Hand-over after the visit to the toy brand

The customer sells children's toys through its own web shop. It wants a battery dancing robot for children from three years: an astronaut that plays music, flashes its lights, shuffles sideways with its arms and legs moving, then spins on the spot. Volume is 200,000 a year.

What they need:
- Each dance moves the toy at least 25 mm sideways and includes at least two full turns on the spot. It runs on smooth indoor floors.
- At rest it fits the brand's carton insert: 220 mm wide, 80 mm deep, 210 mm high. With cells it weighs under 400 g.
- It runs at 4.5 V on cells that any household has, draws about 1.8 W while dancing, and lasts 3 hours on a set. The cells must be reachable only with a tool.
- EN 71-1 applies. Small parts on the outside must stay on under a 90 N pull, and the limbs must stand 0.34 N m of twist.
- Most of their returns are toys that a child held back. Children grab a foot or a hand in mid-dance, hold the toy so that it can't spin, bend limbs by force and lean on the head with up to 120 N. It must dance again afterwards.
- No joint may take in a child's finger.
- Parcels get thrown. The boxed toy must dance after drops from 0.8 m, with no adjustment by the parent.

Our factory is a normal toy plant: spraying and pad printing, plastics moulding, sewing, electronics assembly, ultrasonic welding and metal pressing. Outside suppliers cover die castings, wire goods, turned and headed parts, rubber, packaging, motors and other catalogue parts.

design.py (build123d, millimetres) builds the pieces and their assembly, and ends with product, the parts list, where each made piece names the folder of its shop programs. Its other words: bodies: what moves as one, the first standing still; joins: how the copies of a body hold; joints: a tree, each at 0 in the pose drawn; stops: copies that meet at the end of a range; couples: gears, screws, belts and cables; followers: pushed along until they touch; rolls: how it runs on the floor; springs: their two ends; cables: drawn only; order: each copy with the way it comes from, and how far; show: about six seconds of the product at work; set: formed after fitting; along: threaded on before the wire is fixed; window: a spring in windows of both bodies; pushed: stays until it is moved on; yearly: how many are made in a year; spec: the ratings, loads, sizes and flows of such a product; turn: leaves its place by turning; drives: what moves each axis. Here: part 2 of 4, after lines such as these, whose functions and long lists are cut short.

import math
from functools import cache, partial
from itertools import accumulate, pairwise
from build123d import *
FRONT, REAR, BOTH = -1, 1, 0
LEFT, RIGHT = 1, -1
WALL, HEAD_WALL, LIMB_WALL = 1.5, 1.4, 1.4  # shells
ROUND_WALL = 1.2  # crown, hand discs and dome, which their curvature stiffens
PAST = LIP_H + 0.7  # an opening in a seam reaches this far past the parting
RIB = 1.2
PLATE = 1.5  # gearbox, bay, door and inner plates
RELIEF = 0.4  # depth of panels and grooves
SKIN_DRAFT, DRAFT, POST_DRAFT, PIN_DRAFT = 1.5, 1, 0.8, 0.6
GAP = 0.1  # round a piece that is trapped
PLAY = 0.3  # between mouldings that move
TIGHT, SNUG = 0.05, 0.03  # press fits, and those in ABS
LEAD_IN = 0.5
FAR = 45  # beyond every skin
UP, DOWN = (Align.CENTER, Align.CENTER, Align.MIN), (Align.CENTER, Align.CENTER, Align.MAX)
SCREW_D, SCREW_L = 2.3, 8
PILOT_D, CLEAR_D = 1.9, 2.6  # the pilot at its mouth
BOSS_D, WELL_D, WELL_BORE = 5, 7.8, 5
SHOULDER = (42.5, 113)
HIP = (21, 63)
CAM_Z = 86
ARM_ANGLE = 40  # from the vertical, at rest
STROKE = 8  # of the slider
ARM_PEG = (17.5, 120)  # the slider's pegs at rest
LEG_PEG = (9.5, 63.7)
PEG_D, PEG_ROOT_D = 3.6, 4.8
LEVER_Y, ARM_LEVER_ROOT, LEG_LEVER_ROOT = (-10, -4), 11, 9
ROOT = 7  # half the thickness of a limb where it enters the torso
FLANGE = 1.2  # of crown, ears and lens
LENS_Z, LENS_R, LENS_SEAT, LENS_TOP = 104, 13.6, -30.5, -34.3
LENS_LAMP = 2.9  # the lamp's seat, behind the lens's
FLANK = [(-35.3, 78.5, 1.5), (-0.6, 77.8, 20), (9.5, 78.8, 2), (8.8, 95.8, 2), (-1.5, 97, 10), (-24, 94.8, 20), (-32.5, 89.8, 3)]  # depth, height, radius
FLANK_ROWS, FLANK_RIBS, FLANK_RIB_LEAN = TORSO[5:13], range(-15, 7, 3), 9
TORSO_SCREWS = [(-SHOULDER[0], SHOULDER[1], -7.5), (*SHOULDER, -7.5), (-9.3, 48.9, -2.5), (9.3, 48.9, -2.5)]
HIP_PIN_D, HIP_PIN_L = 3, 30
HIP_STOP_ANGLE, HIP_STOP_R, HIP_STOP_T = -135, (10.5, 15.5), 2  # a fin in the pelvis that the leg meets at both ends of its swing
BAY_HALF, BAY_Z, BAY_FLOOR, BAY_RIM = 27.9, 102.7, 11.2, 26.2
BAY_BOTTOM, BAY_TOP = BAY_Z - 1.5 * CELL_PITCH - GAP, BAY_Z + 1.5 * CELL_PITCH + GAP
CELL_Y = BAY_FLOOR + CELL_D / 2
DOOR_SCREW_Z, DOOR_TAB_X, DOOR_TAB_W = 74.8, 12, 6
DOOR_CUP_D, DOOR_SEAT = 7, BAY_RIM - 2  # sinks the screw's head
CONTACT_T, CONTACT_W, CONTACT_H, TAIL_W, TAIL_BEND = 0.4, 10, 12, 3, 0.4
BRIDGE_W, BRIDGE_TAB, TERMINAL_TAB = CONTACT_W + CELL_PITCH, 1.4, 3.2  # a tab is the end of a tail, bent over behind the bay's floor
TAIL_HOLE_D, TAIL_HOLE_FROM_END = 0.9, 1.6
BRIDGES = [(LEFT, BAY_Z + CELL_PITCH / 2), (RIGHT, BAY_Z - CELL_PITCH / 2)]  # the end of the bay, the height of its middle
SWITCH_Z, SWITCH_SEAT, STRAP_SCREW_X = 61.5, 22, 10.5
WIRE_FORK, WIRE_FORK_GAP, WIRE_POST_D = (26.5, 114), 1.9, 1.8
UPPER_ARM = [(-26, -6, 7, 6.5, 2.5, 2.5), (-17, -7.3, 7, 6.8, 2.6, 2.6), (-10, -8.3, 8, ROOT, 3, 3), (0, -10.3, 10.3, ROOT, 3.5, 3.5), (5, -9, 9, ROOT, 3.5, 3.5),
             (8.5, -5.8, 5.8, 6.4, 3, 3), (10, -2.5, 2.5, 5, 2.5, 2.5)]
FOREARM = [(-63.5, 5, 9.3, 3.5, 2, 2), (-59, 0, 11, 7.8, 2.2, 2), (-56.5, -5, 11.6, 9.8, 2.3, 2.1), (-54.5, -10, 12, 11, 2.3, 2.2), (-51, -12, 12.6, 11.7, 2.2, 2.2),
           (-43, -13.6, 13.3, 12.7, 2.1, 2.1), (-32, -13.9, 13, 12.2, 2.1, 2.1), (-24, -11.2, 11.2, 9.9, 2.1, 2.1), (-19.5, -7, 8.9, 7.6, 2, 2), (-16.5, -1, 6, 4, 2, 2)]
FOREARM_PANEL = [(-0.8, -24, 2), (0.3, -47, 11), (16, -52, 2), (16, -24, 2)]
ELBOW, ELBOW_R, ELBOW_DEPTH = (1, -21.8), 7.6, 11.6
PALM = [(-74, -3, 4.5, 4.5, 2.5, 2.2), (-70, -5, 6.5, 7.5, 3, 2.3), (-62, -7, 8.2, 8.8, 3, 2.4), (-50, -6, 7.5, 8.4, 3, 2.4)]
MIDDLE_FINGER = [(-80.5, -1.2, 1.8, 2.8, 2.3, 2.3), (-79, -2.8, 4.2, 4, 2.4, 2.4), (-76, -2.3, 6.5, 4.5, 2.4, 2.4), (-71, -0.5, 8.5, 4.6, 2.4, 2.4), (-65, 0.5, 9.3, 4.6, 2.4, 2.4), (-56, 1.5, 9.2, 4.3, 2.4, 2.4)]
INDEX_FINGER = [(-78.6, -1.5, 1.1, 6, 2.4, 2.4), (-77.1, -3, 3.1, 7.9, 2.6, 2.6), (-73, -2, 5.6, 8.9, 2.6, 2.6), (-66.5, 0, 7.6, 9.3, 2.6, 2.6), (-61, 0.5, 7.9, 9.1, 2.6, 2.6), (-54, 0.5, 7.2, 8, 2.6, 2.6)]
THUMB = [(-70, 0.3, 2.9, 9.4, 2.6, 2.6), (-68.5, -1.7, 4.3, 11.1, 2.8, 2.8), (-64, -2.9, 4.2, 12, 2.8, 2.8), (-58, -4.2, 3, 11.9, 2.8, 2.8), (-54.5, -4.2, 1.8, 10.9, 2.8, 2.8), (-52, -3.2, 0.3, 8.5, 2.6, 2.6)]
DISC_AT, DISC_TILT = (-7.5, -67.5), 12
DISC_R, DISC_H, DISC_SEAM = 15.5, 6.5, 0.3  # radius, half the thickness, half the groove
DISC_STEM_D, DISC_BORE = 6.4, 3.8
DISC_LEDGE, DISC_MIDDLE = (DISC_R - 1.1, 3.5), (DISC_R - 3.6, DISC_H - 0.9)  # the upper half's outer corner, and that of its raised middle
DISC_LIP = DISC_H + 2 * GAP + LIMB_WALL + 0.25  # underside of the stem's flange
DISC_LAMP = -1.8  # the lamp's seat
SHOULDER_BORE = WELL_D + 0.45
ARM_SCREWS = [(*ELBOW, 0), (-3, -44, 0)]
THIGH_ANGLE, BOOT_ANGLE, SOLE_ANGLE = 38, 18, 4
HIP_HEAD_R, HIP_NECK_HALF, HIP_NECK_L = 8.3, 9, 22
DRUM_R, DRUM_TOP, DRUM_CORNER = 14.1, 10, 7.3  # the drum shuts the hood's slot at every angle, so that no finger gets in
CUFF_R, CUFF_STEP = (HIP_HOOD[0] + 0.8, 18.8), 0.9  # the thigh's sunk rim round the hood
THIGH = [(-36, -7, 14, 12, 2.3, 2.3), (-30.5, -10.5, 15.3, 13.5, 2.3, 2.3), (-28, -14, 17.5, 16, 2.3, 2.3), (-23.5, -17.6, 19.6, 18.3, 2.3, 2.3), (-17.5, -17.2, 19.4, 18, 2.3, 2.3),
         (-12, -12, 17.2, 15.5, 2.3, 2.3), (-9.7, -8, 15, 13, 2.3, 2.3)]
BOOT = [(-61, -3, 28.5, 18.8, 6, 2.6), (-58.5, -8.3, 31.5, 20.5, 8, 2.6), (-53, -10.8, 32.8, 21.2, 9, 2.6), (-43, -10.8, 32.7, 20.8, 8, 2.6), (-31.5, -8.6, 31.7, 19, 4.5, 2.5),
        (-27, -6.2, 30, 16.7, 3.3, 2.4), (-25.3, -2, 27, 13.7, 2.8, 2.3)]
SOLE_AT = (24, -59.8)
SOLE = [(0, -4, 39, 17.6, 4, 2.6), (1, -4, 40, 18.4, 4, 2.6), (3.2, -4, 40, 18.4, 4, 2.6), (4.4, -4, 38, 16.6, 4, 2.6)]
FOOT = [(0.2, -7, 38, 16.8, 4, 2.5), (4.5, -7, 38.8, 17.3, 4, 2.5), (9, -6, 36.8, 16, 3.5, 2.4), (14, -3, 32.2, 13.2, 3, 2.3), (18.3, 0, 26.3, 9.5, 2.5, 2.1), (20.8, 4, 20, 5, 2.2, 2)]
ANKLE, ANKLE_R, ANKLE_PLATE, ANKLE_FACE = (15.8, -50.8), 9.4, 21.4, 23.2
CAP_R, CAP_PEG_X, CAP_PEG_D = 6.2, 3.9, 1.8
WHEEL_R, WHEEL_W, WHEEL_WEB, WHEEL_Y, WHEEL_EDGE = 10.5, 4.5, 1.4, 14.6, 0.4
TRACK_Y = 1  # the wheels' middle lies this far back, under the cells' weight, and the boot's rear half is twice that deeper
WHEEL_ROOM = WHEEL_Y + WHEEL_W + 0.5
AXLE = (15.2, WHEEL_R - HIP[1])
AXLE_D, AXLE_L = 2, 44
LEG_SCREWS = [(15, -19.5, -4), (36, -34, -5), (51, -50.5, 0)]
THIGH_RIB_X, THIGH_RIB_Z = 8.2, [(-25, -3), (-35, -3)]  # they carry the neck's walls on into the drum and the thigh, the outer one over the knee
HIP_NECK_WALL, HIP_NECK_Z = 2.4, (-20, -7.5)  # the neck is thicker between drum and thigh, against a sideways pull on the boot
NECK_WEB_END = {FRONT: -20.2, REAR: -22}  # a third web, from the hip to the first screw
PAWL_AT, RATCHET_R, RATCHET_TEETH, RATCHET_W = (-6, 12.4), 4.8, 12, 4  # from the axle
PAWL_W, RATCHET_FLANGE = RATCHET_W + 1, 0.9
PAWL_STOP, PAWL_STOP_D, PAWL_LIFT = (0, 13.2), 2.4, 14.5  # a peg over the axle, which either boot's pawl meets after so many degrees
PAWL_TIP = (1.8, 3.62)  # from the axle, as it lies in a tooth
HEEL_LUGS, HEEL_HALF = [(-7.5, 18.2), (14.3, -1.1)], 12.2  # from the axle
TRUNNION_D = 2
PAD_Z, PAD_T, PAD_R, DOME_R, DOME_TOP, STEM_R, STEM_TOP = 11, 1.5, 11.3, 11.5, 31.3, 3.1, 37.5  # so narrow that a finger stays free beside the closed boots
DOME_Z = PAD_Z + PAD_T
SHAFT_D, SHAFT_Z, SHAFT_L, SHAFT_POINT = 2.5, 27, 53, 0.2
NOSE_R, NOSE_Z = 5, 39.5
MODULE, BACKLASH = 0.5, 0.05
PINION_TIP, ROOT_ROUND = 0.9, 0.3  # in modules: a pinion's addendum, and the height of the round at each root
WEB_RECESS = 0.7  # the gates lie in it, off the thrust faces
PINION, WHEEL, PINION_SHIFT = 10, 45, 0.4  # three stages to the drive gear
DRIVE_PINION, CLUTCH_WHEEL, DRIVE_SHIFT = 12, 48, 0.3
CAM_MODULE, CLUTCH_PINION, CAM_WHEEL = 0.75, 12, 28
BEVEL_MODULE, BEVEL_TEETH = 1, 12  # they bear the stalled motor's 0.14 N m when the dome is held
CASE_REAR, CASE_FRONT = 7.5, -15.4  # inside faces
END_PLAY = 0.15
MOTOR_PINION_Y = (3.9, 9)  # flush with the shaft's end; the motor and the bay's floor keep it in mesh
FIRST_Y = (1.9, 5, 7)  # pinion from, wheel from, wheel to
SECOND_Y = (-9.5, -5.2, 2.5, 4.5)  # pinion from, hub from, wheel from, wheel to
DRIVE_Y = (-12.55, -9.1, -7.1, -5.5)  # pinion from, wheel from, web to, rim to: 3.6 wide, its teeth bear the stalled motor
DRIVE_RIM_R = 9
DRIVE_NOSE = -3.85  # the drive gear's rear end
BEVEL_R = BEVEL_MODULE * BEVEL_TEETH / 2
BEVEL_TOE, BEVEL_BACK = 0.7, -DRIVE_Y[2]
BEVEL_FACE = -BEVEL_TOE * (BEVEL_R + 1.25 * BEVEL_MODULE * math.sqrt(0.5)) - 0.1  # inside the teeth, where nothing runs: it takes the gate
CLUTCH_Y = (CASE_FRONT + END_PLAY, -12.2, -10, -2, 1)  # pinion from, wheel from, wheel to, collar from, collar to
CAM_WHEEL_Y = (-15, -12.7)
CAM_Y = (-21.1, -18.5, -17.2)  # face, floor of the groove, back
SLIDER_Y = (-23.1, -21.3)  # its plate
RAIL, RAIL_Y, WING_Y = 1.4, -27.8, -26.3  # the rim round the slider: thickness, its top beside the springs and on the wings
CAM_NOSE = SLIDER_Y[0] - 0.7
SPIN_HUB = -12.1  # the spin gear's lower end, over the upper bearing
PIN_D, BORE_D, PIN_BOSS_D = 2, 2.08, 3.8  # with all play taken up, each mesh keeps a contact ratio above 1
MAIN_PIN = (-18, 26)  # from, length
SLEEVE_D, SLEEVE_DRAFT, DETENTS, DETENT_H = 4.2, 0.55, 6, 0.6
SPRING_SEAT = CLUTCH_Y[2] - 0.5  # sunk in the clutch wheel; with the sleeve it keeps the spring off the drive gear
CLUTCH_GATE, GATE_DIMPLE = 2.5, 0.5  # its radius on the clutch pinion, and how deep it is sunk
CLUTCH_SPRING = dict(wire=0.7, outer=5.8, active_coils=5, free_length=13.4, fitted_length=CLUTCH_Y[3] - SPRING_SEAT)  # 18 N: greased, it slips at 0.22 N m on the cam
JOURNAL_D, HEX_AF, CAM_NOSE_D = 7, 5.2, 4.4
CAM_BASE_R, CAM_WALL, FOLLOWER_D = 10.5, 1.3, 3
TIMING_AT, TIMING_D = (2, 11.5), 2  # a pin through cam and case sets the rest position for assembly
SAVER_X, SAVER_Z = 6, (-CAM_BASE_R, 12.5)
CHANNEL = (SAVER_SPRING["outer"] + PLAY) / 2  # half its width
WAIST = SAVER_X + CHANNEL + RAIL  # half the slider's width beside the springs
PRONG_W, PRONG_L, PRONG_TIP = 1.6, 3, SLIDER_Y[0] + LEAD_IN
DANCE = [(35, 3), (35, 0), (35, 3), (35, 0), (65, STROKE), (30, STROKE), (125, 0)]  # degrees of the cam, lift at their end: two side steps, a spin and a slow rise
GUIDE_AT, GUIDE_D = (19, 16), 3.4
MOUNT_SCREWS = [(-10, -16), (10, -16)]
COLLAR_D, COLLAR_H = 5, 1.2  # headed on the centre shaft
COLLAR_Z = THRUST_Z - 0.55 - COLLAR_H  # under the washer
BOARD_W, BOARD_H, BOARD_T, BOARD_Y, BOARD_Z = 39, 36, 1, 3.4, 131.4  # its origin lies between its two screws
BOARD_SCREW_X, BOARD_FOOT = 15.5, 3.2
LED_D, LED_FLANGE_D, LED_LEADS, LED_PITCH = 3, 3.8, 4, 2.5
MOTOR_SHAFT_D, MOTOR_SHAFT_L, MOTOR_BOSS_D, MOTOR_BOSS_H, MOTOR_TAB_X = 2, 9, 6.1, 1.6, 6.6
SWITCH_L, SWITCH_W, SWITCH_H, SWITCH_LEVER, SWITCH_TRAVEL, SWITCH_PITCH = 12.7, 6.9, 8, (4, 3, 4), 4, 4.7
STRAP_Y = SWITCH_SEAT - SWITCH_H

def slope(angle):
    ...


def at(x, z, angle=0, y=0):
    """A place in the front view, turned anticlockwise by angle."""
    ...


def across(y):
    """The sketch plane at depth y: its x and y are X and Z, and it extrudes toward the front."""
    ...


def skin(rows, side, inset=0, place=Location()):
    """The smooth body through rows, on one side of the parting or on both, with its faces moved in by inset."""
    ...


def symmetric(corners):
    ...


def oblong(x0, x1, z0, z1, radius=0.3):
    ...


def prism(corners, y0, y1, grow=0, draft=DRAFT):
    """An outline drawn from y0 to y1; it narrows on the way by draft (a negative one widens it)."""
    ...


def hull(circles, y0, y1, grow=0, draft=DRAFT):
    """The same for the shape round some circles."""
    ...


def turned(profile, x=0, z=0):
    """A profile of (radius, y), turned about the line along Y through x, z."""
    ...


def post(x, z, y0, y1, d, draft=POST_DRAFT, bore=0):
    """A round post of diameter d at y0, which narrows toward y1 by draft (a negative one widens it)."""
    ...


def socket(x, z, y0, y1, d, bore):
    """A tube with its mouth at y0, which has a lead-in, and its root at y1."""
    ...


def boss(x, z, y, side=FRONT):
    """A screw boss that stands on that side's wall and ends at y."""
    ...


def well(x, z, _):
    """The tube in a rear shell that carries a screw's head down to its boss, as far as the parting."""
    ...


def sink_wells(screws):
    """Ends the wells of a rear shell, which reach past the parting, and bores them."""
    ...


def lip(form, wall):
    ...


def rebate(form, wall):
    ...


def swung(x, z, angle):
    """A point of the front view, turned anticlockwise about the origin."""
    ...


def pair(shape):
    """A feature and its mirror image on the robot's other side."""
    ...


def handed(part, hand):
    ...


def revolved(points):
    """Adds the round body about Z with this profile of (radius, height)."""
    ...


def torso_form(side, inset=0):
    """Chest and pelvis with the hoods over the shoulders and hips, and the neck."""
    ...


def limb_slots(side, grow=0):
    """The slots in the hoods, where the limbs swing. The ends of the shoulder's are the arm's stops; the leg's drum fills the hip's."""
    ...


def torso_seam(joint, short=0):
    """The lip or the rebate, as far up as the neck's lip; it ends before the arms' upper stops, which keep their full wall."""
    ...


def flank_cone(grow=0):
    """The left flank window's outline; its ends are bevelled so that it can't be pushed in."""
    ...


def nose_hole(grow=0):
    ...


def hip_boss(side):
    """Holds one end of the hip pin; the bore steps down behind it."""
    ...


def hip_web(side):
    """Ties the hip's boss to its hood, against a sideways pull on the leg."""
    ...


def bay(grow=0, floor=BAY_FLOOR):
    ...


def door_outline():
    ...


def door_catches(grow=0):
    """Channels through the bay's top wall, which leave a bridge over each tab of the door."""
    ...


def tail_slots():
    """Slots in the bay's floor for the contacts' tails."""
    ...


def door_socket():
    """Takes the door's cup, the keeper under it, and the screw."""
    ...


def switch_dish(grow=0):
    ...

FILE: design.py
@cache
def make_torso_rear():
    cradle = oblong(-SWITCH_L / 2, SWITCH_L / 2, SWITCH_Z - SWITCH_W / 2, SWITCH_Z + SWITCH_W / 2, 0.2)
    with BuildPart() as room:
        add(torso_form(REAR, WALL))
        features = [well(*screw) for screw in TORSO_SCREWS] + pair(hip_boss(REAR)) + pair(hip_web(REAR))
        features += [bay(PLATE, BAY_FLOOR - PLATE), post(0, DOOR_SCREW_Z, DOOR_SEAT - SCREW_L - 0.5, FAR, BOSS_D, -POST_DRAFT), post(0, DOOR_SCREW_Z, DOOR_SEAT - 1.7, FAR, DOOR_CUP_D + 2.8, -DRAFT)]
        features += [boss(x, CAM_Z + z, CASE_REAR + PLATE, REAR) for x, z in MOUNT_SCREWS]
        features += [prism(oblong(x - RIB / 2, x + RIB / 2, CAM_Z + z + 2, BAY_BOTTOM - PLATE / 2), BAY_FLOOR - PLATE, FAR, draft=-PIN_DRAFT)
                     for x, z in MOUNT_SCREWS]  # webs tie the gearbox's bosses to the bay, against a lean on the head
        features += pair(boss(STRAP_SCREW_X, SWITCH_Z, STRAP_Y, REAR)) + pair(boss(BOARD_SCREW_X, BOARD_Z, BOARD_Y, REAR))
        features.append(prism(cradle, SWITCH_SEAT - 3, FAR, 1.8, -POST_DRAFT))
        features += [prism(oblong(x - 2.5, x + 2.5, NOSE_Z, z - 1), 0, FAR, draft=-POST_DRAFT) for x, z, _ in TORSO_SCREWS[2:]]  # webs under the lower wells
        features += pair(at(*HIP, HIP_STOP_ANGLE) * prism(oblong(*HIP_STOP_R, -HIP_STOP_T / 2, HIP_STOP_T / 2), 0, FAR, draft=-PIN_DRAFT))
        add(features, mode=Mode.SUBTRACT)
    with BuildPart() as shell:
        add(torso_form(REAR))
        add(prism(door_outline(), BAY_FLOOR + 1, BAY_RIM + PLATE, 2))  # the rim round the door
        add(pair(prism(oblong(DOOR_TAB_X - DOOR_TAB_W * 0.75, DOOR_TAB_X + DOOR_TAB_W * 0.75, BAY_TOP + 1, BAY_TOP + 2 + RIB, 0.8), CELL_Y, BAY_RIM + PLATE)))  # a roof over each catch
        add(room.part, mode=Mode.SUBTRACT)
        add(bay() - [prism(oblong(-BAY_HALF + 4, BAY_HALF - 4, z - WALL / 2, z + WALL / 2), BAY_FLOOR, BAY_FLOOR + 3.4) for _, z in BRIDGES], mode=Mode.SUBTRACT)
        add([prism(door_outline(), BAY_RIM, FAR, 0.15, -DRAFT), door_socket(), *door_catches(), *tail_slots()], mode=Mode.SUBTRACT)
        lever_x, lever_z = (SWITCH_LEVER[0] + SWITCH_TRAVEL + 1) / 2, (SWITCH_LEVER[1] + 1) / 2
        add([switch_dish(), prism(cradle, SWITCH_SEAT, SWITCH_SEAT - 4, GAP, -DRAFT), prism(oblong(-lever_x, lever_x, SWITCH_Z - lever_z, SWITCH_Z + lever_z), SWITCH_SEAT - 1, FAR, draft=0)], mode=Mode.SUBTRACT)
        add(torso_seam(lip, PLAY))
        add([*limb_slots(REAR), *pair(flank_cone(GAP)), nose_hole()], mode=Mode.SUBTRACT)
        for way in (-1, 1):  # forks that keep the wires off the arms' levers
            add(pair(post(WIRE_FORK[0] + way * (WIRE_FORK_GAP + WIRE_POST_D) / 2, WIRE_FORK[1], BAY_FLOOR - PLATE, 1, WIRE_POST_D)))
        sink_wells(TORSO_SCREWS)  # the upper two are the arms' axles
    return shell.part


def flank_tabs(grow=0):
    """Where the window's two tabs lie behind the shells' edges."""
    return [Solid.make_box(20, 10 + 2 * grow, 4 + 2 * grow, Plane((26, -7 - grow, z - 2 - grow))) for z in (FLANK[1][1] + 0.2, FLANK[4][1] - 0.3)]


@cache
def flank_window():
    rows = FLANK_ROWS
    middle = (FLANK[1][1] + FLANK[4][1]) / 2
    ribs = [Pos(28, y, middle) * Rot(-FLANK_RIB_LEAN, 0, 0) * Solid.make_box(20, 1.4, 24, Plane((0, -0.7, -12))) for y in FLANK_RIBS]
    with BuildPart() as window:
        add(skin(rows, BOTH))
        add([rib & skin(rows, BOTH, -0.45) for rib in ribs])
        add(flank_cone(), mode=Mode.INTERSECT)
        add([tab & skin(rows, BOTH, WALL + 0.2) for tab in flank_tabs()])
        add(skin(rows, BOTH, WALL + 0.4) - flank_tabs(0.01), mode=Mode.SUBTRACT)
        add(skin(rows, BOTH, WALL + 0.2 + RIB), mode=Mode.SUBTRACT)
    return window.part


def make_left_flank_window():
    return handed(flank_window(), LEFT)


def make_right_flank_window():
    return handed(flank_window(), RIGHT)


@cache
def make_chest_lens():
    top, bore = LENS_SEAT - LENS_TOP, (LED_D + GAP) / 2
    with BuildPart() as lens:
        with BuildSketch(Plane.XZ):
            with BuildLine():
                Polyline((LENS_R - 1.4, top - 2.4), (LENS_R - 1.3, -FLANGE), (LENS_R + FLANGE, -FLANGE), (LENS_R + FLANGE, 0), (LENS_R, 0), (LENS_R - 0.05, top - 1.5), (LENS_R - 0.6, top - 1.1))
                ThreePointArc((LENS_R - 0.6, top - 1.1), (LENS_R / 2, top - 0.3), (1, top))
                Polyline((1, top), (0, top), (0, top - 1.4), (bore, top - 1.4), (bore, 0.3 - LENS_LAMP), (bore + 0.3, -LENS_LAMP), (bore + 1.1, -LENS_LAMP), (bore + 1.2, top - 1.45))
                ThreePointArc((bore + 1.2, top - 1.45), (LENS_R / 2, top - 1.7), (LENS_R - 1.4, top - 2.4))
            make_face()
        revolve(axis=Axis.Z)
    return lens.part


@cache
def make_battery_door():
    with BuildPart() as door:
        add(prism(door_outline(), BAY_RIM, BAY_RIM + PLATE))
        with BuildSketch(Plane.YZ.offset(DOOR_TAB_X)) as tab:
            low, high = BAY_RIM - 2.7, BAY_RIM - 1.5
            Polygon((BAY_RIM, BAY_TOP - 1.3), (BAY_RIM, BAY_TOP - 0.05), (high, BAY_TOP - 0.05), (high, BAY_TOP + 1), (high - 0.4, BAY_TOP + 1.6), (low, BAY_TOP + 1.6), (low, BAY_TOP - 1.25), align=None)
        extrude(tab.sketch, DOOR_TAB_W / 2, both=True)
        mirror(about=Plane.YZ)
        add(post(0, DOOR_SCREW_Z, BAY_RIM, DOOR_SEAT, DOOR_CUP_D, 2))
        add([post(0, DOOR_SCREW_Z, DOOR_SEAT + PLATE, FAR, WELL_BORE - 0.2, -DRAFT), post(0, DOOR_SCREW_Z, DOOR_SEAT, FAR, CLEAR_D, 0)], mode=Mode.SUBTRACT)
    return door.part


@cache
def make_switch_strap():
    """Holds the switch in its cradle."""
    with BuildPart() as strap:
        with BuildSketch():
            SlotCenterToCenter(2 * STRAP_SCREW_X, SWITCH_W + 0.5)
            Rectangle(2 * SWITCH_PITCH + 2.4, 2.4, mode=Mode.SUBTRACT)
            with GridLocations(2 * STRAP_SCREW_X, 0, 2, 1):
                Circle(CLEAR_D / 2, mode=Mode.SUBTRACT)
        extrude(amount=PLATE)
    return strap.part


def tail_length(tab):
    return PLATE + math.pi / 2 * (TAIL_BEND + CONTACT_T / 2) + tab


def terminal_outline(tail):
    """A contact plate that stands on y = 0, with its tail below."""
    return symmetric([(TAIL_W / 2, -tail, 0.6), (TAIL_W / 2, 0, 0.2), (CONTACT_W / 2, 0, 0.6), (CONTACT_W / 2, CONTACT_H, 1.5)])


def bridge_outline(tail):
    """The same for two cells, with a tail at each end."""
    end = BRIDGE_W / 2
    return symmetric([(end - TAIL_W, 0, 0.2), (end - TAIL_W, -tail, 0.6), (end, -tail, 0.6), (end, CONTACT_H, 1.5)])


def contact_blank(corners, holes=()):
    with BuildPart() as plate:
        with BuildSketch() as blank:
            Polygon(*[corner[:2] for corner in corners], align=None)
            for x, y, radius in corners:
                fillet(blank.vertices().sort_by_distance((x, y, 0))[0], radius)
            for hole in holes:
                with Locations(hole):
                    Circle(TAIL_HOLE_D / 2, mode=Mode.SUBTRACT)  # for the wire
        extrude(amount=CONTACT_T)
    return plate.part


def bent_over(blank):
    """The contact as fitted, with its tails turned outward behind the bay's floor."""
    knee, bend = Axis((0, -PLATE, -TAIL_BEND), (1, 0, 0)), tail_length(0) - PLATE
    with BuildPart() as tabs:
        add(blank)
        split(bisect_by=Plane.XZ.offset(PLATE + bend))
    with BuildPart() as contact:
        add(blank)
        split(bisect_by=Plane.XZ.offset(PLATE), keep=Keep.BOTTOM)
        revolve(contact.faces().group_by(Axis.Y)[0], knee, 90)
        add(tabs.part.translate((0, bend, 0)).rotate(knee, 90))
    return contact.part


def terminal_hole():
    return 0, TAIL_HOLE_FROM_END - tail_length(TERMINAL_TAB)


def make_terminal_contact():
    return bent_over(contact_blank(terminal_outline(tail_length(TERMINAL_TAB)), [terminal_hole()]))


def make_bridge_contact():
    return bent_over(contact_blank(bridge_outline(tail_length(BRIDGE_TAB))))


# ================================================================ arms
def lever(pivot, peg, root):
    """The forked lever from a limb's axis to its peg on the slider, as it lies at rest; out to root it stands on the parting."""
    dx, dz = peg[0] - pivot[0], peg[1] - pivot[1]
    near, far = abs(dx) - 0.3, max(math.hypot(dx, dz), math.hypot(dx, dz - STROKE))
    slot = (PEG_D + PLAY) / 2
    with BuildPart() as fork:
        add(hull([(6.3, 0, 4.6), (far + 0.2, 0, slot + 2)], 0, 0.4 - ROOT))
        add(hull([(near, 0, slot + 1.9), (far + 0.2, 0, slot + 1.8)], 0.4 - ROOT, LEVER_Y[0]))
        add(hull([(near, 0, slot), (far + 8, 0, slot)], LEVER_Y[1] + 0.1, LEVER_Y[0], draft=-PIN_DRAFT), mode=Mode.SUBTRACT)
        add(hull([(near, 0, slot - GAP), (far + 8, 0, slot - GAP)], LEVER_Y[0] + LEAD_IN + GAP, LEVER_Y[0] - GAP, draft=-45), mode=Mode.SUBTRACT)  # lead-in
        add(prism(oblong(far + 1.3, far + 10, -8, 8), 0, LEVER_Y[0], draft=-PIN_DRAFT), mode=Mode.SUBTRACT)
        add(under_lever(root), mode=Mode.SUBTRACT)
    return lever_place(pivot, peg) * fork.part


def lever_place(pivot, peg):
    return at(0, 0, math.degrees(math.atan2(peg[1] - pivot[1], peg[0] - pivot[0])))


def under_lever(root, grow=0):
    return prism(oblong(root, 35, -6, 6), 0, LEVER_Y[1] - grow, grow)


def lever_swing(pivot, peg):
    """How far the slider's whole stroke turns that limb."""
    reach = pivot[0] - peg[0]
    return math.degrees(math.atan2(peg[1] - pivot[1], reach) - math.atan2(peg[1] - pivot[1] - STROKE, reach))


DISC_PLACE = at(*DISC_AT, DISC_TILT - 90)  # in the arm; Z is the disc's axis


def disc_room(grow):
    """The disc's side view, drawn through the hand."""
    corners = symmetric([(DISC_R, -12, 1), (DISC_R, 3.6, 1.5), (DISC_R - 3.9, DISC_H, 1.5)])
    return [DISC_PLACE * prism(corners, 0, side * 20, grow, -DRAFT) for side in (FRONT, REAR)]


@cache
def arm_form(inset=0):
    """The front half of the left arm; the rear half is its mirror image."""
    elbow = turned([(0, 0), (ELBOW_R - inset, 0), (ELBOW_R - 0.3 - inset, 1 + inset - ELBOW_DEPTH), (ELBOW_R - 0.7 - inset, 0.25 + inset - ELBOW_DEPTH),
                    (ELBOW_R - 1.4 - inset, inset - ELBOW_DEPTH), (0, inset - ELBOW_DEPTH)], *ELBOW)
    with BuildPart() as form:
        add(elbow)
        for rows in (UPPER_ARM, FOREARM, PALM, MIDDLE_FINGER, INDEX_FINGER, THUMB):
            add(skin(rows, FRONT, inset))
        if not inset:
            add(prism(FOREARM_PANEL, 0, -20) & skin(FOREARM, FRONT, -RELIEF))
        add(disc_room(2 * GAP + inset)[0], mode=Mode.SUBTRACT)
    return form.part


def arm_seats(grow=0):
    """The seat of the disc's square neck and its flange, and the hole where the lamp's wires leave the shoulder."""
    neck, low = DISC_STEM_D / 2 + GAP + grow, DISC_H + 2 * GAP + LIMB_WALL + 0.15 - grow
    square = [prism(oblong(-neck, neck, DISC_H - 1, low + 1), 0, side * neck, draft=POST_DRAFT) for side in (FRONT, REAR)]
    flange = Solid.make_cylinder(DISC_STEM_D / 2 + FLANGE + 2 * GAP + grow, FLANGE + 0.3 + 2 * grow, Plane.XY.offset(low)).rotate(Axis.Z, 90)
    return [*(DISC_PLACE * seat for seat in (*square, flange)), Solid.make_cylinder(1.6 + grow, 6, Plane((0, 0, 7)))]


@cache
def arm_half(side):
    outside, inside = (form if side == FRONT else form.mirror(Plane.XZ) for form in (arm_form(), arm_form(LIMB_WALL)))
    with BuildPart() as room:
        add(inside)
        add([post(0, 0, 0, side * FAR, SHOULDER_BORE + 2.6, -POST_DRAFT), *((boss if side == FRONT else well)(*screw) for screw in ARM_SCREWS)], mode=Mode.SUBTRACT)
    with BuildPart() as shell:
        add(outside)
        if side == FRONT:
            add(at(0, 0, -ARM_ANGLE) * lever(SHOULDER, ARM_PEG, ARM_LEVER_ROOT))
            add(turned([(0, 0.1 - ELBOW_DEPTH), (3, 0.2 - ELBOW_DEPTH), (3.6, RELIEF - ELBOW_DEPTH), (4.2, -0.2 - ELBOW_DEPTH), (0, -0.2 - ELBOW_DEPTH)], *ELBOW), mode=Mode.SUBTRACT)
        add(room.part, mode=Mode.SUBTRACT)
        if side == FRONT:
            add(rebate(arm_form, LIMB_WALL), mode=Mode.SUBTRACT)
        else:
            add(lip(arm_form, LIMB_WALL))
        add([post(0, 0, 0, side * FAR, SHOULDER_BORE, -POST_DRAFT), *arm_seats()], mode=Mode.SUBTRACT)
        if side == REAR:
            sink_wells(ARM_SCREWS)
    return shell.part


def make_left_arm_front():
    return handed(arm_half(FRONT), LEFT)


def make_left_arm_rear():
    return handed(arm_half(REAR), LEFT)


def make_right_arm_front():
    return handed(arm_half(FRONT), RIGHT)


def make_right_arm_rear():
    return handed(arm_half(REAR), RIGHT)


@cache
def make_disc_top():
    stem, bore, r, wall = DISC_STEM_D / 2, DISC_BORE / 2, DISC_R, ROUND_WALL
    (ledge_r, ledge), (middle_r, middle) = DISC_LEDGE, DISC_MIDDLE
    with BuildPart() as disc:
        with BuildSketch(Plane.XZ):
            with BuildLine():
                Polyline((6, DISC_H), (stem, DISC_H), (stem, DISC_LIP), (stem + FLANGE, DISC_LIP), (stem + FLANGE, DISC_LIP + FLANGE), (bore, DISC_LIP + FLANGE), (bore, DISC_H - wall), (6, DISC_H - wall),
                         (middle_r - 1, middle - 1.2), (middle_r - 0.4, ledge - 0.8), (ledge_r - 0.8, ledge - 1.2), (r - wall, 1.3), (r - wall, 0), (r - 0.25, 0), (r, DISC_SEAM))
                TangentArc((r, DISC_SEAM), DISC_LEDGE, tangent=(-0.05, 1))
                Polyline(DISC_LEDGE, (middle_r + 0.7, ledge + 0.6), DISC_MIDDLE)
                TangentArc((6, DISC_H), DISC_MIDDLE, tangent=(1, 0))
            make_face()
        revolve(axis=Axis.Z)
        with BuildSketch(Plane.XY.offset(DISC_H)):  # a square neck, so that it can't turn in the hand
            RectangleRounded(DISC_STEM_D + 0.04, DISC_STEM_D + 0.04, 1)
            Circle(bore, mode=Mode.SUBTRACT)
        extrude(amount=DISC_LIP - DISC_H)
    return disc.part


@cache
def make_disc_bottom():
    r, bore = DISC_R, (LED_D + GAP) / 2
    spigot = r - ROUND_WALL - 0.04
    with BuildPart() as disc:
        with BuildSketch(Plane.XZ):
            with BuildLine():
                Spline((bore, -DISC_H), (7, 0.6 - DISC_H), (r - 2.8, -4), (r, -DISC_SEAM), tangents=((1, 0), (0.15, 1)))
                Polyline((r, -DISC_SEAM), (r - 0.25, 0), (spigot, 0), (spigot, 0.8), (spigot - 0.3, 1.1), (spigot - 1, 1.1), (spigot - 1.05, -1.6))
                Spline((spigot - 1.05, -1.6), (r - 3.6, -3.1), (6.8, 1.8 - DISC_H), (bore + 1.3, ROUND_WALL - DISC_H))
                Polyline((bore + 1.3, ROUND_WALL - DISC_H), (bore + 1.2, DISC_LAMP), (bore + 0.3, DISC_LAMP), (bore, DISC_LAMP - 0.3), (bore, -DISC_H))
            make_face()
        revolve(axis=Axis.Z)
    return disc.part


# ================================================================ legs
def from_axle(x, z):
    return AXLE[0] + x, AXLE[1] + z


def leg_root(inset):
    """Head, neck and drum of the leg, between the hip's two bosses. The drum's lower end is the stop for the closed leg."""
    depth, end = inset - ROOT, [(*swung(r, HIP_STOP_T / 2 + GAP, HIP_STOP_ANGLE), 0.3) for r in (0, 20)]
    sector = prism([*end, (20, -20, 1), (20, DRUM_TOP, 1), (DRUM_CORNER, DRUM_TOP, 0.6), (2, 2.7, 0.3)], 0, depth, -inset, PIN_DRAFT)
    neck = at(0, 0, THIGH_ANGLE) * prism(oblong(-HIP_NECK_HALF, HIP_NECK_HALF, -HIP_NECK_L, -4, 1), 0, depth, -inset)
    return [post(0, 0, 0, depth, 2 * (HIP_HEAD_R - inset), DRAFT), post(0, 0, 0, depth, 2 * (DRUM_R - inset), DRAFT) & sector, neck]


def leg_lug():
    """The stop for the spread leg."""
    face = -HIP_STOP_T / 2 - GAP
    lug = prism([(5, -7.5, 0.3), (DRUM_R - PLAY, face - 2, 0.5), (DRUM_R - PLAY, face, 0.3), (5, face, 0.3)], 0, ROOT, draft=PIN_DRAFT)
    return at(0, 0, HIP_STOP_ANGLE - lever_swing(HIP, LEG_PEG)) * (lug - post(9.3, face - 2.1, 0, ROOT - LIMB_WALL, 1.8))


@cache
def leg_form(side, inset=0):
    """That half of the left leg."""
    deeper = 2 * TRACK_Y * (side == REAR)
    plate, face = inset - ANKLE_PLATE - deeper, inset - ANKLE_FACE - deeper
    ankle = turned([(0, 0), (ANKLE_R + 0.3 - inset, 0), (ANKLE_R - inset, plate + 1.6), (ANKLE_R - 0.6 - inset, plate + 0.5), (ANKLE_R - 1.6 - inset * 0.6, plate),
                    (CAP_R + 0.6 - inset * 0.4, face), (0, face)], *ANKLE)
    boot = [(*row[:3], row[3] + deeper * (row[0] < BOOT[4][0]), *row[4:]) for row in BOOT]
    with BuildPart() as form:
        for radius, sunk in zip(CUFF_R, (CUFF_STEP, 0)):  # the thigh hugs the hood
            add(skin(THIGH, FRONT, inset + sunk, at(0, 0, THIGH_ANGLE)) - post(0, 0, 0, -FAR, 2 * (radius + inset), -3))
        add(leg_root(inset))
        add(skin(boot, FRONT, inset, at(0, 0, BOOT_ANGLE)))
        add(skin(FOOT, FRONT, inset, at(*SOLE_AT, SOLE_ANGLE)))
        if not inset:
            add(skin(SOLE, FRONT, 0, at(*SOLE_AT, SOLE_ANGLE)))
        add(ankle)
    return form.part if side == FRONT else form.part.mirror(Plane.XZ)


def notch_outline():
    r = WHEEL_R + 0.8
    return [(-20, -15, 1), (r, -15, 1), (r, r, r - 1), (-4.7, r, r - 1), (-10, 6, 0.5), (-20, 6, 1)]


def wheel_notch(side, grow=0):
    return at(*AXLE) * prism(notch_outline(), TRACK_Y + side * (WHEEL_ROOM + grow), -side * PAST, grow, -DRAFT)


def leg_seam(joint, short=0):
    """The lip or the rebate; the neck keeps its full wall."""
    neck = at(0, 0, THIGH_ANGLE) * prism(oblong(-HIP_NECK_HALF - 1.5, HIP_NECK_HALF + 1.5, *HIP_NECK_Z), PAST, -PAST, short, 0)
    return [solid for ring in joint(partial(leg_form, FRONT), LIMB_WALL) for solid in ring.cut(neck).solids()]


@cache
def leg_half(side):
    with BuildPart() as room:
        add(leg_form(side, LIMB_WALL))
        features = [post(0, 0, 0, side * FAR, HIP_PIN_D + 3, -POST_DRAFT), *((boss if side == FRONT else well)(*screw) for screw in LEG_SCREWS)]
        features.append(socket(*AXLE, TRACK_Y + side * WHEEL_ROOM, side * FAR, 4.6, AXLE_D + 0.2))
        features += [socket(*from_axle(hand * PAWL_AT[0], PAWL_AT[1]), TRACK_Y + side * (PAWL_W / 2 + PLAY), side * FAR, 4.2, TRUNNION_D + 0.25) for hand in (LEFT, RIGHT)]  # the pawl takes the one toward -X
        features += [socket(*from_axle(*lug), side * (HEEL_HALF + GAP), side * FAR, 4.2, TRUNNION_D + 0.25) for lug in HEEL_LUGS]
        features += [at(0, 0, THIGH_ANGLE) * prism(oblong(x - 0.5, x + 0.5, *ends), 0, side * FAR, draft=-PIN_DRAFT) for x, ends in zip((-THIGH_RIB_X, THIGH_RIB_X), THIGH_RIB_Z)]
        features += [at(0, 0, THIGH_ANGLE) * rib for rib in pair(prism(oblong(HIP_NECK_HALF - HIP_NECK_WALL - GAP, THIGH_RIB_X, *HIP_NECK_Z, 0.6), 0, side * FAR, draft=-PIN_DRAFT))]
        features.append(at(0, 0, THIGH_ANGLE) * prism(oblong(-0.6, 0.6, NECK_WEB_END[side], -2), 0, side * FAR, draft=-PIN_DRAFT))
        if side == REAR:
            features.append(post(*from_axle(*PAWL_STOP), 0, FAR, PAWL_STOP_D, -PIN_DRAFT))
        else:  # an arch and a thicker wall carry the ankle where it hangs over the wheel
            arch = at(*AXLE) * prism(notch_outline(), -HEEL_HALF - PLAY, -FAR, RIB + 2 * GAP, -POST_DRAFT)
            pad = post(*ANKLE, TRACK_Y - WHEEL_ROOM + PLAY, -FAR, 2 * ANKLE_R + 9, -DRAFT)
            features += [shape - post(*ANKLE, 0, -FAR, 2 * ANKLE_R - 2.2) for shape in (arch, pad)]
        add(features, mode=Mode.SUBTRACT)
    with BuildPart() as shell:
        add(leg_form(side))
        add(lever(HIP, LEG_PEG, LEG_LEVER_ROOT) if side == FRONT else leg_lug())
        add(room.part, mode=Mode.SUBTRACT)
        if side == FRONT:
            add(leg_seam(rebate), mode=Mode.SUBTRACT)
        else:
            add(leg_seam(lip, PLAY))
        add([wheel_notch(side), post(0, 0, 0, side * FAR, HIP_PIN_D + 0.3, PIN_DRAFT)], mode=Mode.SUBTRACT)
        if side == FRONT:
            add([post(ANKLE[0] + hand * CAP_PEG_X, ANKLE[1] + 1, TRACK_Y - WHEEL_ROOM, -FAR, CAP_PEG_D + 2 * GAP, 0) for hand in (LEFT, RIGHT)], mode=Mode.SUBTRACT)
        else:
            sink_wells(LEG_SCREWS)
    return shell.part


def make_left_leg_front():
    return handed(leg_half(FRONT), LEFT)


def make_left_leg_rear():
    return handed(leg_half(REAR), LEFT)


def make_right_leg_front():
    return handed(leg_half(FRONT), RIGHT)


def make_right_leg_rear():
    return handed(leg_half(REAR), RIGHT)

@cache
def make_ankle_cap():
    with BuildPart() as cap:
        revolved([(0, 0), (CAP_R, 0), (CAP_R - 0.1, 0.8), (CAP_R - 0.6, 1.2), (3.8, 1.2), (3.2, 1.6), (0, 1.8)])
        with Locations((-CAP_PEG_X, 1, 0), (CAP_PEG_X, 1, 0)):
            Cylinder(CAP_PEG_D / 2, 2.6, align=DOWN)
        chamfer(cap.edges().group_by(Axis.Z)[0], 0.3)
    return cap.part


@cache
def make_wheel():
    bore, w = (AXLE_D - TIGHT) / 2, WHEEL_W
    with BuildPart() as wheel:
        revolved([(bore, 0.3), (bore + 0.3, 0), (2.5, 0), (2.6, (w - WHEEL_WEB) / 2), (WHEEL_R - 1.7, (w - WHEEL_WEB) / 2), (WHEEL_R - 1.6, 0), (WHEEL_R, 0),
                  (WHEEL_R, w), (WHEEL_R - 1.6, w), (WHEEL_R - 1.7, (w + WHEEL_WEB) / 2), (2.6, (w + WHEEL_WEB) / 2), (2.5, w + 0.3), (bore, w + 0.3)])
        fillet(wheel.edges().filter_by(GeomType.CIRCLE).group_by(SortBy.RADIUS)[-1], WHEEL_EDGE)
    return wheel.part


@cache
def make_ratchet():
    """Turns freely clockwise, as the toy goes to its left. Its two sleeves are the shoulders that the wheels are pressed up to."""
    half, r = RATCHET_W / 2, AXLE_D / 2
    with BuildPart() as ratchet:
        with BuildSketch():
            pitch = math.tau / RATCHET_TEETH
            tooth = ((RATCHET_R - 1, 0), (RATCHET_R, 0.9 * pitch - 0.04), (RATCHET_R, 0.9 * pitch + 0.04))
            Polygon(*[(r * math.cos(k * pitch + a), r * math.sin(k * pitch + a)) for k in range(RATCHET_TEETH) for r, a in tooth], align=None)
        extrude(amount=half, both=True)
        with Locations((0, 0, half)):
            Cylinder(RATCHET_R + 0.2, RATCHET_FLANGE, align=UP)  # takes the gate
        revolved([(0, -WHEEL_Y), (r + 1.05, -WHEEL_Y), (r + 1.2, -half), (r + 1.2, half), (r + 1.05, WHEEL_Y), (0, WHEEL_Y)])
        bore = [(r - TIGHT / 2, half), (r + 0.05, half + LEAD_IN), (r + 0.2, WHEEL_Y), (0, WHEEL_Y)]
        add(Rot(90, 0, 0) * turned([*bore, *((x, -z) for x, z in reversed(bore))]), mode=Mode.SUBTRACT)
    return ratchet.part


@cache
def make_pawl():
    """Lies on the ratchet by its weight."""
    x, y = PAWL_TIP[0] - PAWL_AT[0], PAWL_TIP[1] - PAWL_AT[1]
    with BuildPart() as pawl:
        with BuildSketch():
            Circle(1.9)
            Polygon((-1, -1.3), (x - 1.6, y + 3), (x - 0.25, y + 0.1), (x + 0.05, y), (x + 1.7, y + 2.9), (x + 0.3, y + 5), (0.8, 1.6), align=None)
        extrude(amount=PAWL_W / 2 - 1, both=True)
        Cylinder(1.7, PAWL_W)
        Cylinder(TRUNNION_D / 2, PAWL_W + 6)
        chamfer(pawl.edges().group_by(Axis.Z)[0] + pawl.edges().group_by(Axis.Z)[-1], 0.3)
    return pawl.part


@cache
def make_heel_cover():
    """Closes the heel between the wheels, and guards the ratchet."""
    (ax, az), (bx, bz) = HEEL_LUGS
    half = HEEL_HALF
    corners = [(-10.8, 5.7, 0.3), (-8.3, -8.7, 8.6), (10.9, -7, 0.3), (10.9, -4.3, 0.3), (bx, bz - 0.9, 0.3), (bx - 0.4, bz + 0.7, 0.3), (9.3, -3, 0.5), (9.3, -5.5, 0.3),
               (-7, -7, 7), (-8.6, 2.5, 1), (-7.4, 7, 1), (-8.4, 13, 1), (ax + 0.4, az, 0.3), (ax - 1, az + 0.3, 0.3), (-9.7, 13, 1), (-8.9, 5.7, 0.3)]
    with BuildPart() as cover:
        add(prism(corners, 0, half, draft=POST_DRAFT))
        for x, z in HEEL_LUGS:
            add(turned([(0, 0), (1.8, 0), (1.7, half), (TRUNNION_D / 2, half), (TRUNNION_D / 2, half + 1.8), (TRUNNION_D / 2 - 0.3, half + 2.1), (0, half + 2.1)], x, z))
        mirror(about=Plane.XZ)
    return cover.part


def steel_shaft(d, length):
    with BuildPart() as shaft:
        Cylinder(d / 2, length, align=UP)
        chamfer(shaft.edges().filter_by(GeomType.CIRCLE), SHAFT_POINT)
    return shaft.part


def make_axle():
    return steel_shaft(AXLE_D, AXLE_L)


# ================================================================ dome foot
@cache
def make_dome():
    top, stem, bore, floor = DOME_TOP - DOME_Z, STEM_TOP - DOME_Z, (SHAFT_D - SNUG) / 2, SHAFT_Z - DOME_Z
    r = DOME_R
    with BuildPart() as dome:
        with BuildSketch(Plane.XZ):
            with BuildLine():
                ThreePointArc((r, 0), (r - 0.25, 4), (r - 1, 7.8))
                Polyline((r - 1, 7.8), (r - 1.5, 8.1), (r - 2.1, 10.2), (r - 2.6, 10.5))  # two steps round the dome
                Spline((r - 2.6, 10.5), (7.6, 15.2), (STEM_R, top), tangents=((-0.2, 1), (-1, 0.08)))
                Polyline((STEM_R, top), (STEM_R - 0.1, stem - 0.4), (STEM_R - 0.5, stem), (bore + 0.3, stem), (bore, stem - 0.3), (bore, floor), (0, floor),
                         (0, floor - PLATE), (STEM_R - 0.4, floor - PLATE), (STEM_R - 0.3, top - WALL))
                Polyline((STEM_R - 0.3, top - WALL), (4.9, 16.6), (6.5, 14.5), (r - 3.7, 10.2), (r - 2.2, 7), (r - ROUND_WALL, 0))
                Line((r - ROUND_WALL, 0), (r, 0))
            make_face()
        revolve(axis=Axis.Z)
        revolved([(4.7, 0), (5.6, 0), (5.8, 16.2), (4.5, 17)])  # a ring that backs the pad
    return dome.part


def make_floor_pad():
    with BuildPart() as pad:
        Cylinder(PAD_R, PAD_T, align=UP)
    return pad.part


def shaft_profile():
    """The centre shaft, with the collar that carries the toy in the spin."""
    r, low, point = SHAFT_D / 2, CAM_Z + COLLAR_Z - SHAFT_Z, SHAFT_POINT
    rim, high = COLLAR_D / 2, low + COLLAR_H
    return [(0, 0), (r - point, 0), (r, point), (r, low - 0.4), (r + 0.4, low), (rim - point, low), (rim, low + point), (rim, high - point), (rim - point, high), (r, high),
            (r, SHAFT_L - point), (r - point, SHAFT_L), (0, SHAFT_L)]


def make_centre_shaft():
    with BuildPart() as shaft:
        revolved(shaft_profile())
    return shaft.part


# ================================================================ gearbox
def gear_face(teeth, shift=0, module=MODULE):
    """Involute teeth of 20 degrees with round roots, the first on +X; a pinion's tips are cut back so that they keep a land."""
    pitch = module * teeth / 2
    base, root, tip = pitch * math.cos(math.radians(20)), pitch + module * (shift - 1.25), pitch + module * (shift + (PINION_TIP if shift > 0 else 1))
    involute = lambda r: math.tan(a := math.acos(base / r)) - a
    half = lambda r: (module * (math.pi / 2 + 2 * shift * slope(20)) - BACKLASH) / (2 * pitch) + involute(pitch) - involute(max(r, base))
    foot = root + ROOT_ROUND * module
    low, edges = base if base > foot + 0.05 else foot, []
    for k in range(teeth):
        on = lambda r, flank: Vector(r, 0).rotate(Axis.Z, math.degrees(k * math.tau / teeth + flank * half(r)))
        edges += [Edge.make_three_point_arc(*(on(r, flank) for r in (low, (low + tip) / 2, tip))) for flank in (-1, 1)]
        edges += [Edge.make_line(on(foot, flank), on(low, flank)) for flank in (-1, 1) if low > foot]
        edges += [Edge.make_line(on(tip, -1), on(tip, 1)), Edge.make_three_point_arc(on(foot, 1), on(root, 0).rotate(Axis.Z, 180 / teeth), on(foot, -1).rotate(Axis.Z, 360 / teeth))]
    return Face(Wire(edges))


def teeth_between(y0, y1, teeth, shift=0, module=MODULE):
    return Solid.extrude(across(y0) * gear_face(teeth, shift, module), (0, y1 - y0, 0))


def wheel_recess(y, way, teeth, hub, module=MODULE):
    """Thins a wheel's web from the face at y."""
    rim = module * (teeth / 2 - 4.4)
    return turned([(hub, y), (hub + 0.2, y + way * WEB_RECESS), (rim - 0.2, y + way * WEB_RECESS), (rim, y)])


def bore(y0, y1, d=BORE_D):
    """A hole with a lead-in at each end."""
    return turned([(0, y0), (d / 2 + 0.2, y0), (d / 2, y0 + 0.2), (d / 2, y1 - 0.2), (d / 2 + 0.2, y1), (0, y1)])


@cache
def mitre_teeth():
    """A mitre gear with its cone's apex at the origin and its back toward -Z; a gap lies on +X."""
    m, lean = BEVEL_MODULE, math.sqrt(0.5)
    tip, root = (BEVEL_R + m * lean, m * lean - BEVEL_R), (BEVEL_R - 1.25 * m * lean, -1.25 * m * lean - BEVEL_R)
    virtual = BEVEL_R / lean  # pitch radius on the back cone
    base = virtual * math.cos(math.radians(20))
    involute = lambda r: math.tan(a := math.acos(min(base / r, 1))) - a
    half = lambda r: (m * math.pi / 2 + 2 * BACKLASH) / (2 * virtual) - involute(virtual) + involute(r)
    on = lambda h, flank, k: Vector(BEVEL_R + (d := (virtual + h) * math.cos(half(virtual + h)) - virtual) * lean, flank * (virtual + h) * math.sin(half(virtual + h)), d * lean - BEVEL_R) * k
    heights, ends = (-1.25 * m, 0, 1.3 * m), []
    for k in (0.5, 1.4):
        flanks = [Edge.make_three_point_arc(*(on(h, flank, k) for h in heights)) for flank in (-1, 1)]
        ends.append(Wire([*flanks, *(Edge.make_line(on(h, -1, k), on(h, 1, k)) for h in heights[::2])]))
    gap = Solid.make_loft(ends, ruled=True)
    with BuildPart() as gear:
        toe = [(r * BEVEL_TOE, z * BEVEL_TOE) for r, z in (tip, root)]
        revolved([(0, -BEVEL_BACK), (tip[0], -BEVEL_BACK), tip, toe[0], (toe[1][0] - 0.1, BEVEL_FACE), (0, BEVEL_FACE)])
        with PolarLocations(0, BEVEL_TEETH):
            add(gap, mode=Mode.SUBTRACT)
    return gear.part


@cache
def make_motor_pinion():
    with BuildPart() as gear:
        add(teeth_between(*MOTOR_PINION_Y, PINION, PINION_SHIFT))
        add(post(0, 0, *MOTOR_PINION_Y, MOTOR_BOSS_D, 0), mode=Mode.INTERSECT)  # no larger than the motor's boss, so that it passes the ring that centres the motor
        add(bore(*MOTOR_PINION_Y, MOTOR_SHAFT_D - 0.04), mode=Mode.SUBTRACT)
    return gear.part


@cache
def make_first_gear():
    start, wheel, end = FIRST_Y
    with BuildPart() as gear:
        add([teeth_between(start, wheel, PINION, PINION_SHIFT), teeth_between(wheel, end, WHEEL, -PINION_SHIFT), post(0, 0, end, CASE_REAR - END_PLAY, 4.4, 0)])
        add([wheel_recess(end, -1, WHEEL, 2.6), bore(start, CASE_REAR - END_PLAY)], mode=Mode.SUBTRACT)
    return gear.part


@cache
def make_second_gear():
    start, hub, wheel, end = SECOND_Y
    with BuildPart() as gear:
        add([teeth_between(start, hub, PINION, PINION_SHIFT), post(0, 0, wheel, hub, 6.6), teeth_between(wheel, end, WHEEL, -PINION_SHIFT)])
        add([wheel_recess(end, -1, WHEEL, 3), bore(start, end)], mode=Mode.SUBTRACT)
    return gear.part


@cache
def make_drive_gear():
    """Turns the centre shaft by its mitre teeth and the clutch by its pinion."""
    start, wheel, web, end = DRIVE_Y
    with BuildPart() as gear:
        add([teeth_between(start, wheel, DRIVE_PINION, DRIVE_SHIFT), teeth_between(wheel, end, WHEEL, -PINION_SHIFT)])
        add(post(0, 0, end, web, 2 * DRIVE_RIM_R, 3), mode=Mode.SUBTRACT)
        add([Rot(-90, 0, 0) * mitre_teeth(), post(0, 0, web, DRIVE_NOSE, 4.2, 0)])
        add([wheel_recess(wheel, 1, WHEEL, 4), bore(start, DRIVE_NOSE)], mode=Mode.SUBTRACT)
    return gear.part


@cache
def make_spin_gear():
    """The step in its bore stops on the shaft's end, and so sets the mesh."""
    r, step = (SHAFT_D - TIGHT) / 2, SHAFT_Z + SHAFT_L - CAM_Z
    with BuildPart() as gear:
        add(mitre_teeth())
        revolved([(0, SPIN_HUB), (2.7, SPIN_HUB), (2.8, -BEVEL_BACK), (0, -BEVEL_BACK)])
        add(Rot(90, 0, 0) * turned([(0, SPIN_HUB), (r + 0.3, SPIN_HUB), (r, SPIN_HUB + 0.3), (r, step), (0.6, step), (0.6, 0), (0, 0)]), mode=Mode.SUBTRACT)
    return gear.part


def detents(grow=0):
    """Radial teeth with steep ramps on the clutch's face."""
    y = CLUTCH_Y[1]
    with BuildPart() as teeth:
        with BuildSketch(Plane.YZ.offset(SLEEVE_D / 2 - 0.3)) as ramp:
            Polygon((y, -0.65 - grow), (y + DETENT_H + grow, -0.22 - grow), (y + DETENT_H + grow, 0.22 + grow), (y, 0.65 + grow), align=None)
        extrude(ramp.sketch, 1.9 + 6 * grow)
    return [at(0, 0, 360 * k / DETENTS) * teeth.part for k in range(DETENTS)]


@cache
def make_clutch_pinion():
    start, face, _, _, end = CLUTCH_Y
    with BuildPart() as gear:
        add([teeth_between(start, face, CLUTCH_PINION, DRIVE_SHIFT, CAM_MODULE), post(0, 0, face, end, SLEEVE_D, SLEEVE_DRAFT), *detents()])
        add(turned([(0, start), (BORE_D / 2 + 0.2, start), (BORE_D / 2, start + 0.2), (BORE_D / 2, end), (0, end)]), mode=Mode.SUBTRACT)
        add(post(CLUTCH_GATE, 0, start, start + GATE_DIMPLE, 1.8, 10), mode=Mode.SUBTRACT)
    return gear.part


@cache
def make_clutch_wheel():
    _, face, end, *_ = CLUTCH_Y
    with BuildPart() as gear:
        add(teeth_between(face, end, CLUTCH_WHEEL, -DRIVE_SHIFT))
        add([wheel_recess(end, -1, CLUTCH_WHEEL, 4.4), post(0, 0, face, end, SLEEVE_D + BORE_D - PIN_D, 0), *detents(0.03)], mode=Mode.SUBTRACT)
        add(post(0, 0, SPRING_SEAT, end, CLUTCH_SPRING["outer"] + GAP, -15), mode=Mode.SUBTRACT)
    return gear.part


@cache
def make_clutch_collar():
    """Holds the spring; it is pushed on the tapered sleeve and welded by ultrasound."""
    start, end = CLUTCH_Y[3:]
    seat = lambda y: (SLEEVE_D - TIGHT) / 2 - slope(SLEEVE_DRAFT) * (y - CLUTCH_Y[1])
    with BuildPart() as collar:
        add(turned([(seat(start) + 0.3, start), (3.3, start), (3.25, end), (seat(end), end), (seat(start + 0.3), start + 0.3)]))
    return collar.part


def hexagon(y0, y1, across_flats):
    return Solid.extrude(across(y0) * Face(Wire.make_polygon([Vector(across_flats / math.sqrt(3), 0).rotate(Axis.Z, 60 * k) for k in range(6)])), (0, y1 - y0, 0))


@cache
def make_cam_wheel():
    """Runs in the front wall; its hexagon carries the cam and its nose guides the slider."""
    start, end = CAM_WHEEL_Y
    with BuildPart() as gear:
        add([teeth_between(start, end, CAM_WHEEL, -DRIVE_SHIFT, CAM_MODULE), post(0, 0, start, CASE_FRONT + END_PLAY, JOURNAL_D + 2, 0), post(0, 0, start, CAM_Y[2] + GAP, JOURNAL_D, 0)])
        add([hexagon(CAM_Y[2] + GAP, CAM_Y[0], HEX_AF), turned([(0, CAM_Y[0]), (CAM_NOSE_D / 2, CAM_Y[0]), (CAM_NOSE_D / 2, CAM_NOSE + LEAD_IN), (CAM_NOSE_D / 2 - LEAD_IN, CAM_NOSE), (0, CAM_NOSE)])])
        add([wheel_recess(end, -1, CAM_WHEEL, 3.4, CAM_MODULE), bore(MAIN_PIN[0] - PLAY, end), post(0, 0, end, CAM_NOSE, PIN_D - 0.4, 0)], mode=Mode.SUBTRACT)  # the step stops the pin
    return gear.part


def lift(angle):
    """The slider's travel when the cam has turned by angle, and its rate per radian."""
    start, low = 0, 0
    for span, high in DANCE:
        if angle <= start + span:
            phase = math.pi * (angle - start) / span
            return low + (high - low) * (1 - math.cos(phase)) / 2, (high - low) * math.sin(phase) * 90 / span
        start, low = start + span, high


def cam_track(offset, y):
    """The face inside the curve that lies offset outside the follower's path."""
    points = []
    for k in range(144):
        rise, rate = lift(k * 2.5)
        r, turn = CAM_BASE_R + rise, math.radians(-90 - k * 2.5)
        normal = turn + math.atan2(rate, r)
        points.append((r * math.cos(turn) + offset * math.cos(normal), y, r * math.sin(turn) + offset * math.sin(normal)))
    return Face(Wire([Edge.make_spline(points, periodic=True)]))


@cache
def make_cam():
    face, floor, back = CAM_Y
    groove, bevel = (FOLLOWER_D + PLAY) / 2, 0.3
    with BuildPart() as cam:
        extrude(cam_track(groove + CAM_WALL, back), back - face, dir=(0, -1, 0))
        extrude(cam_track(groove, floor), floor - face, dir=(0, -1, 0), mode=Mode.SUBTRACT)
        loft([cam_track(groove - bevel, face + 2 * bevel), cam_track(groove + 2 * bevel, face - bevel)], ruled=True, mode=Mode.SUBTRACT)  # lead-in
        extrude(cam_track(-groove, floor), floor - face, dir=(0, -1, 0))
        extrude(cam_track(-groove - CAM_WALL, floor), floor - face, dir=(0, -1, 0), mode=Mode.SUBTRACT)
        add([post(0, 0, floor, face, HEX_AF + 3.6, 0), post(0, 0, back, back + GAP, JOURNAL_D + 2, 0)])
        add([hexagon(back + GAP, face, HEX_AF - TIGHT), post(*TIMING_AT, back, floor, TIMING_D, 0)], mode=Mode.SUBTRACT)
    return cam.part


def slider_pegs():
    return [(hand * x, z - CAM_Z) for hand in (LEFT, RIGHT) for x, z in (ARM_PEG, LEG_PEG)]


def prong_groove(grow=0):
    """The follower's prongs run in it, under a spring and through its seats."""
    half, (low, high) = PRONG_W / 2 + 2 * GAP, SAVER_Z
    return prism(oblong(SAVER_X - half, SAVER_X + half, low - PRONG_L - STROKE - PLAY, high + PRONG_L), PRONG_TIP + 2 * GAP + grow, RAIL_Y, grow, -PIN_DRAFT)


@cache
def make_slider():
    """A ribbed plate with a peg for each limb and a channel for each saver spring."""
    front, back = SLIDER_Y
    (ax, az), (lx, lz), (gx, gz), (low, high) = *slider_pegs()[:2], GUIDE_AT, SAVER_Z
    tip, foot, middle = LEVER_Y[1] + 1.6, lz - 3, (CAM_NOSE_D + PLAY) / 2
    corners = symmetric([(lx + 3, foot, 2), (lx + 3, lz + 2.5, 2), (WAIST, lz + 6, 2), (WAIST, 2, 2), (gx + 4.8, gz - 4, 2), (gx + 4.8, gz + STROKE + 4, 2),
                         (ax + 3.2, az + 3, 2), (ax - 3.5, az + 3, 2), (ax - 3.5, gz + 2, 2), (WAIST, high + RAIL, 1)])
    with BuildPart() as slider:
        add([prism(corners, front, back, draft=0), prism(corners, front, RAIL_Y, draft=PIN_DRAFT)])
        add(prism(corners, front, RAIL_Y, -RAIL, -PIN_DRAFT) & prism(oblong(-FAR, FAR, foot, az - 1.6), front, RAIL_Y, draft=-PIN_DRAFT), mode=Mode.SUBTRACT)
        for x0, x1, z in ((middle + GAP, SAVER_X - CHANNEL, foot + 0.4), (SAVER_X + CHANNEL + 0.05, WAIST - 0.05, 0)):  # rails
            add(pair(prism(oblong(x0, x1, z, high + 1), front, RAIL_Y, draft=PIN_DRAFT)))
        add(pair(prism(oblong(middle + 0.4, WAIST - 0.4, low - RAIL, low), front, RAIL_Y, draft=PIN_DRAFT)))  # the springs' lower seats; the rim is the upper one
        for x, z in slider_pegs():
            add(turned([(0, back), (PEG_ROOT_D / 2, back), (PEG_D / 2 + 0.05, LEVER_Y[0] - 0.5), (PEG_D / 2 - 0.02, tip - 1.5), (PEG_D / 2 - 1, tip), (0, tip)], x, z))
            add(post(x, z, front, RAIL_Y, PEG_ROOT_D))
            add(post(x, z, RAIL_Y, back + 3, 2, 1), mode=Mode.SUBTRACT)
        add(pair(prong_groove()), mode=Mode.SUBTRACT)
        with BuildSketch(across(back)):  # the outer slots' ends are the slider's stops
            with Locations((-gx, gz + STROKE / 2), (gx, gz + STROKE / 2)):
                SlotCenterToCenter(STROKE, GUIDE_D + PLAY, rotation=90)
            with Locations((0, low / 2)):
                SlotCenterToCenter(2 * STROKE - low, 2 * middle, rotation=90)
        extrude(amount=back - front, mode=Mode.SUBTRACT)
        with BuildSketch(Plane.XY) as wings:  # the rim falls away under the chest and the pelvis
            Polygon((WAIST + 0.5, RAIL_Y), (ax - 4, WING_Y), (FAR, WING_Y), (FAR, -FAR), (WAIST + 0.5, -FAR), align=None)
            mirror(about=Plane.YZ)
        extrude(wings.sketch, FAR, both=True, mode=Mode.SUBTRACT)
        with BuildSketch(Plane.YZ) as toe:
            Polygon((RAIL_Y, foot + 9), (-FAR, foot + 9), (-FAR, foot - 1), (front - 0.1, foot - 1), align=None)
        extrude(toe.sketch, FAR, both=True, mode=Mode.SUBTRACT)
    return slider.part
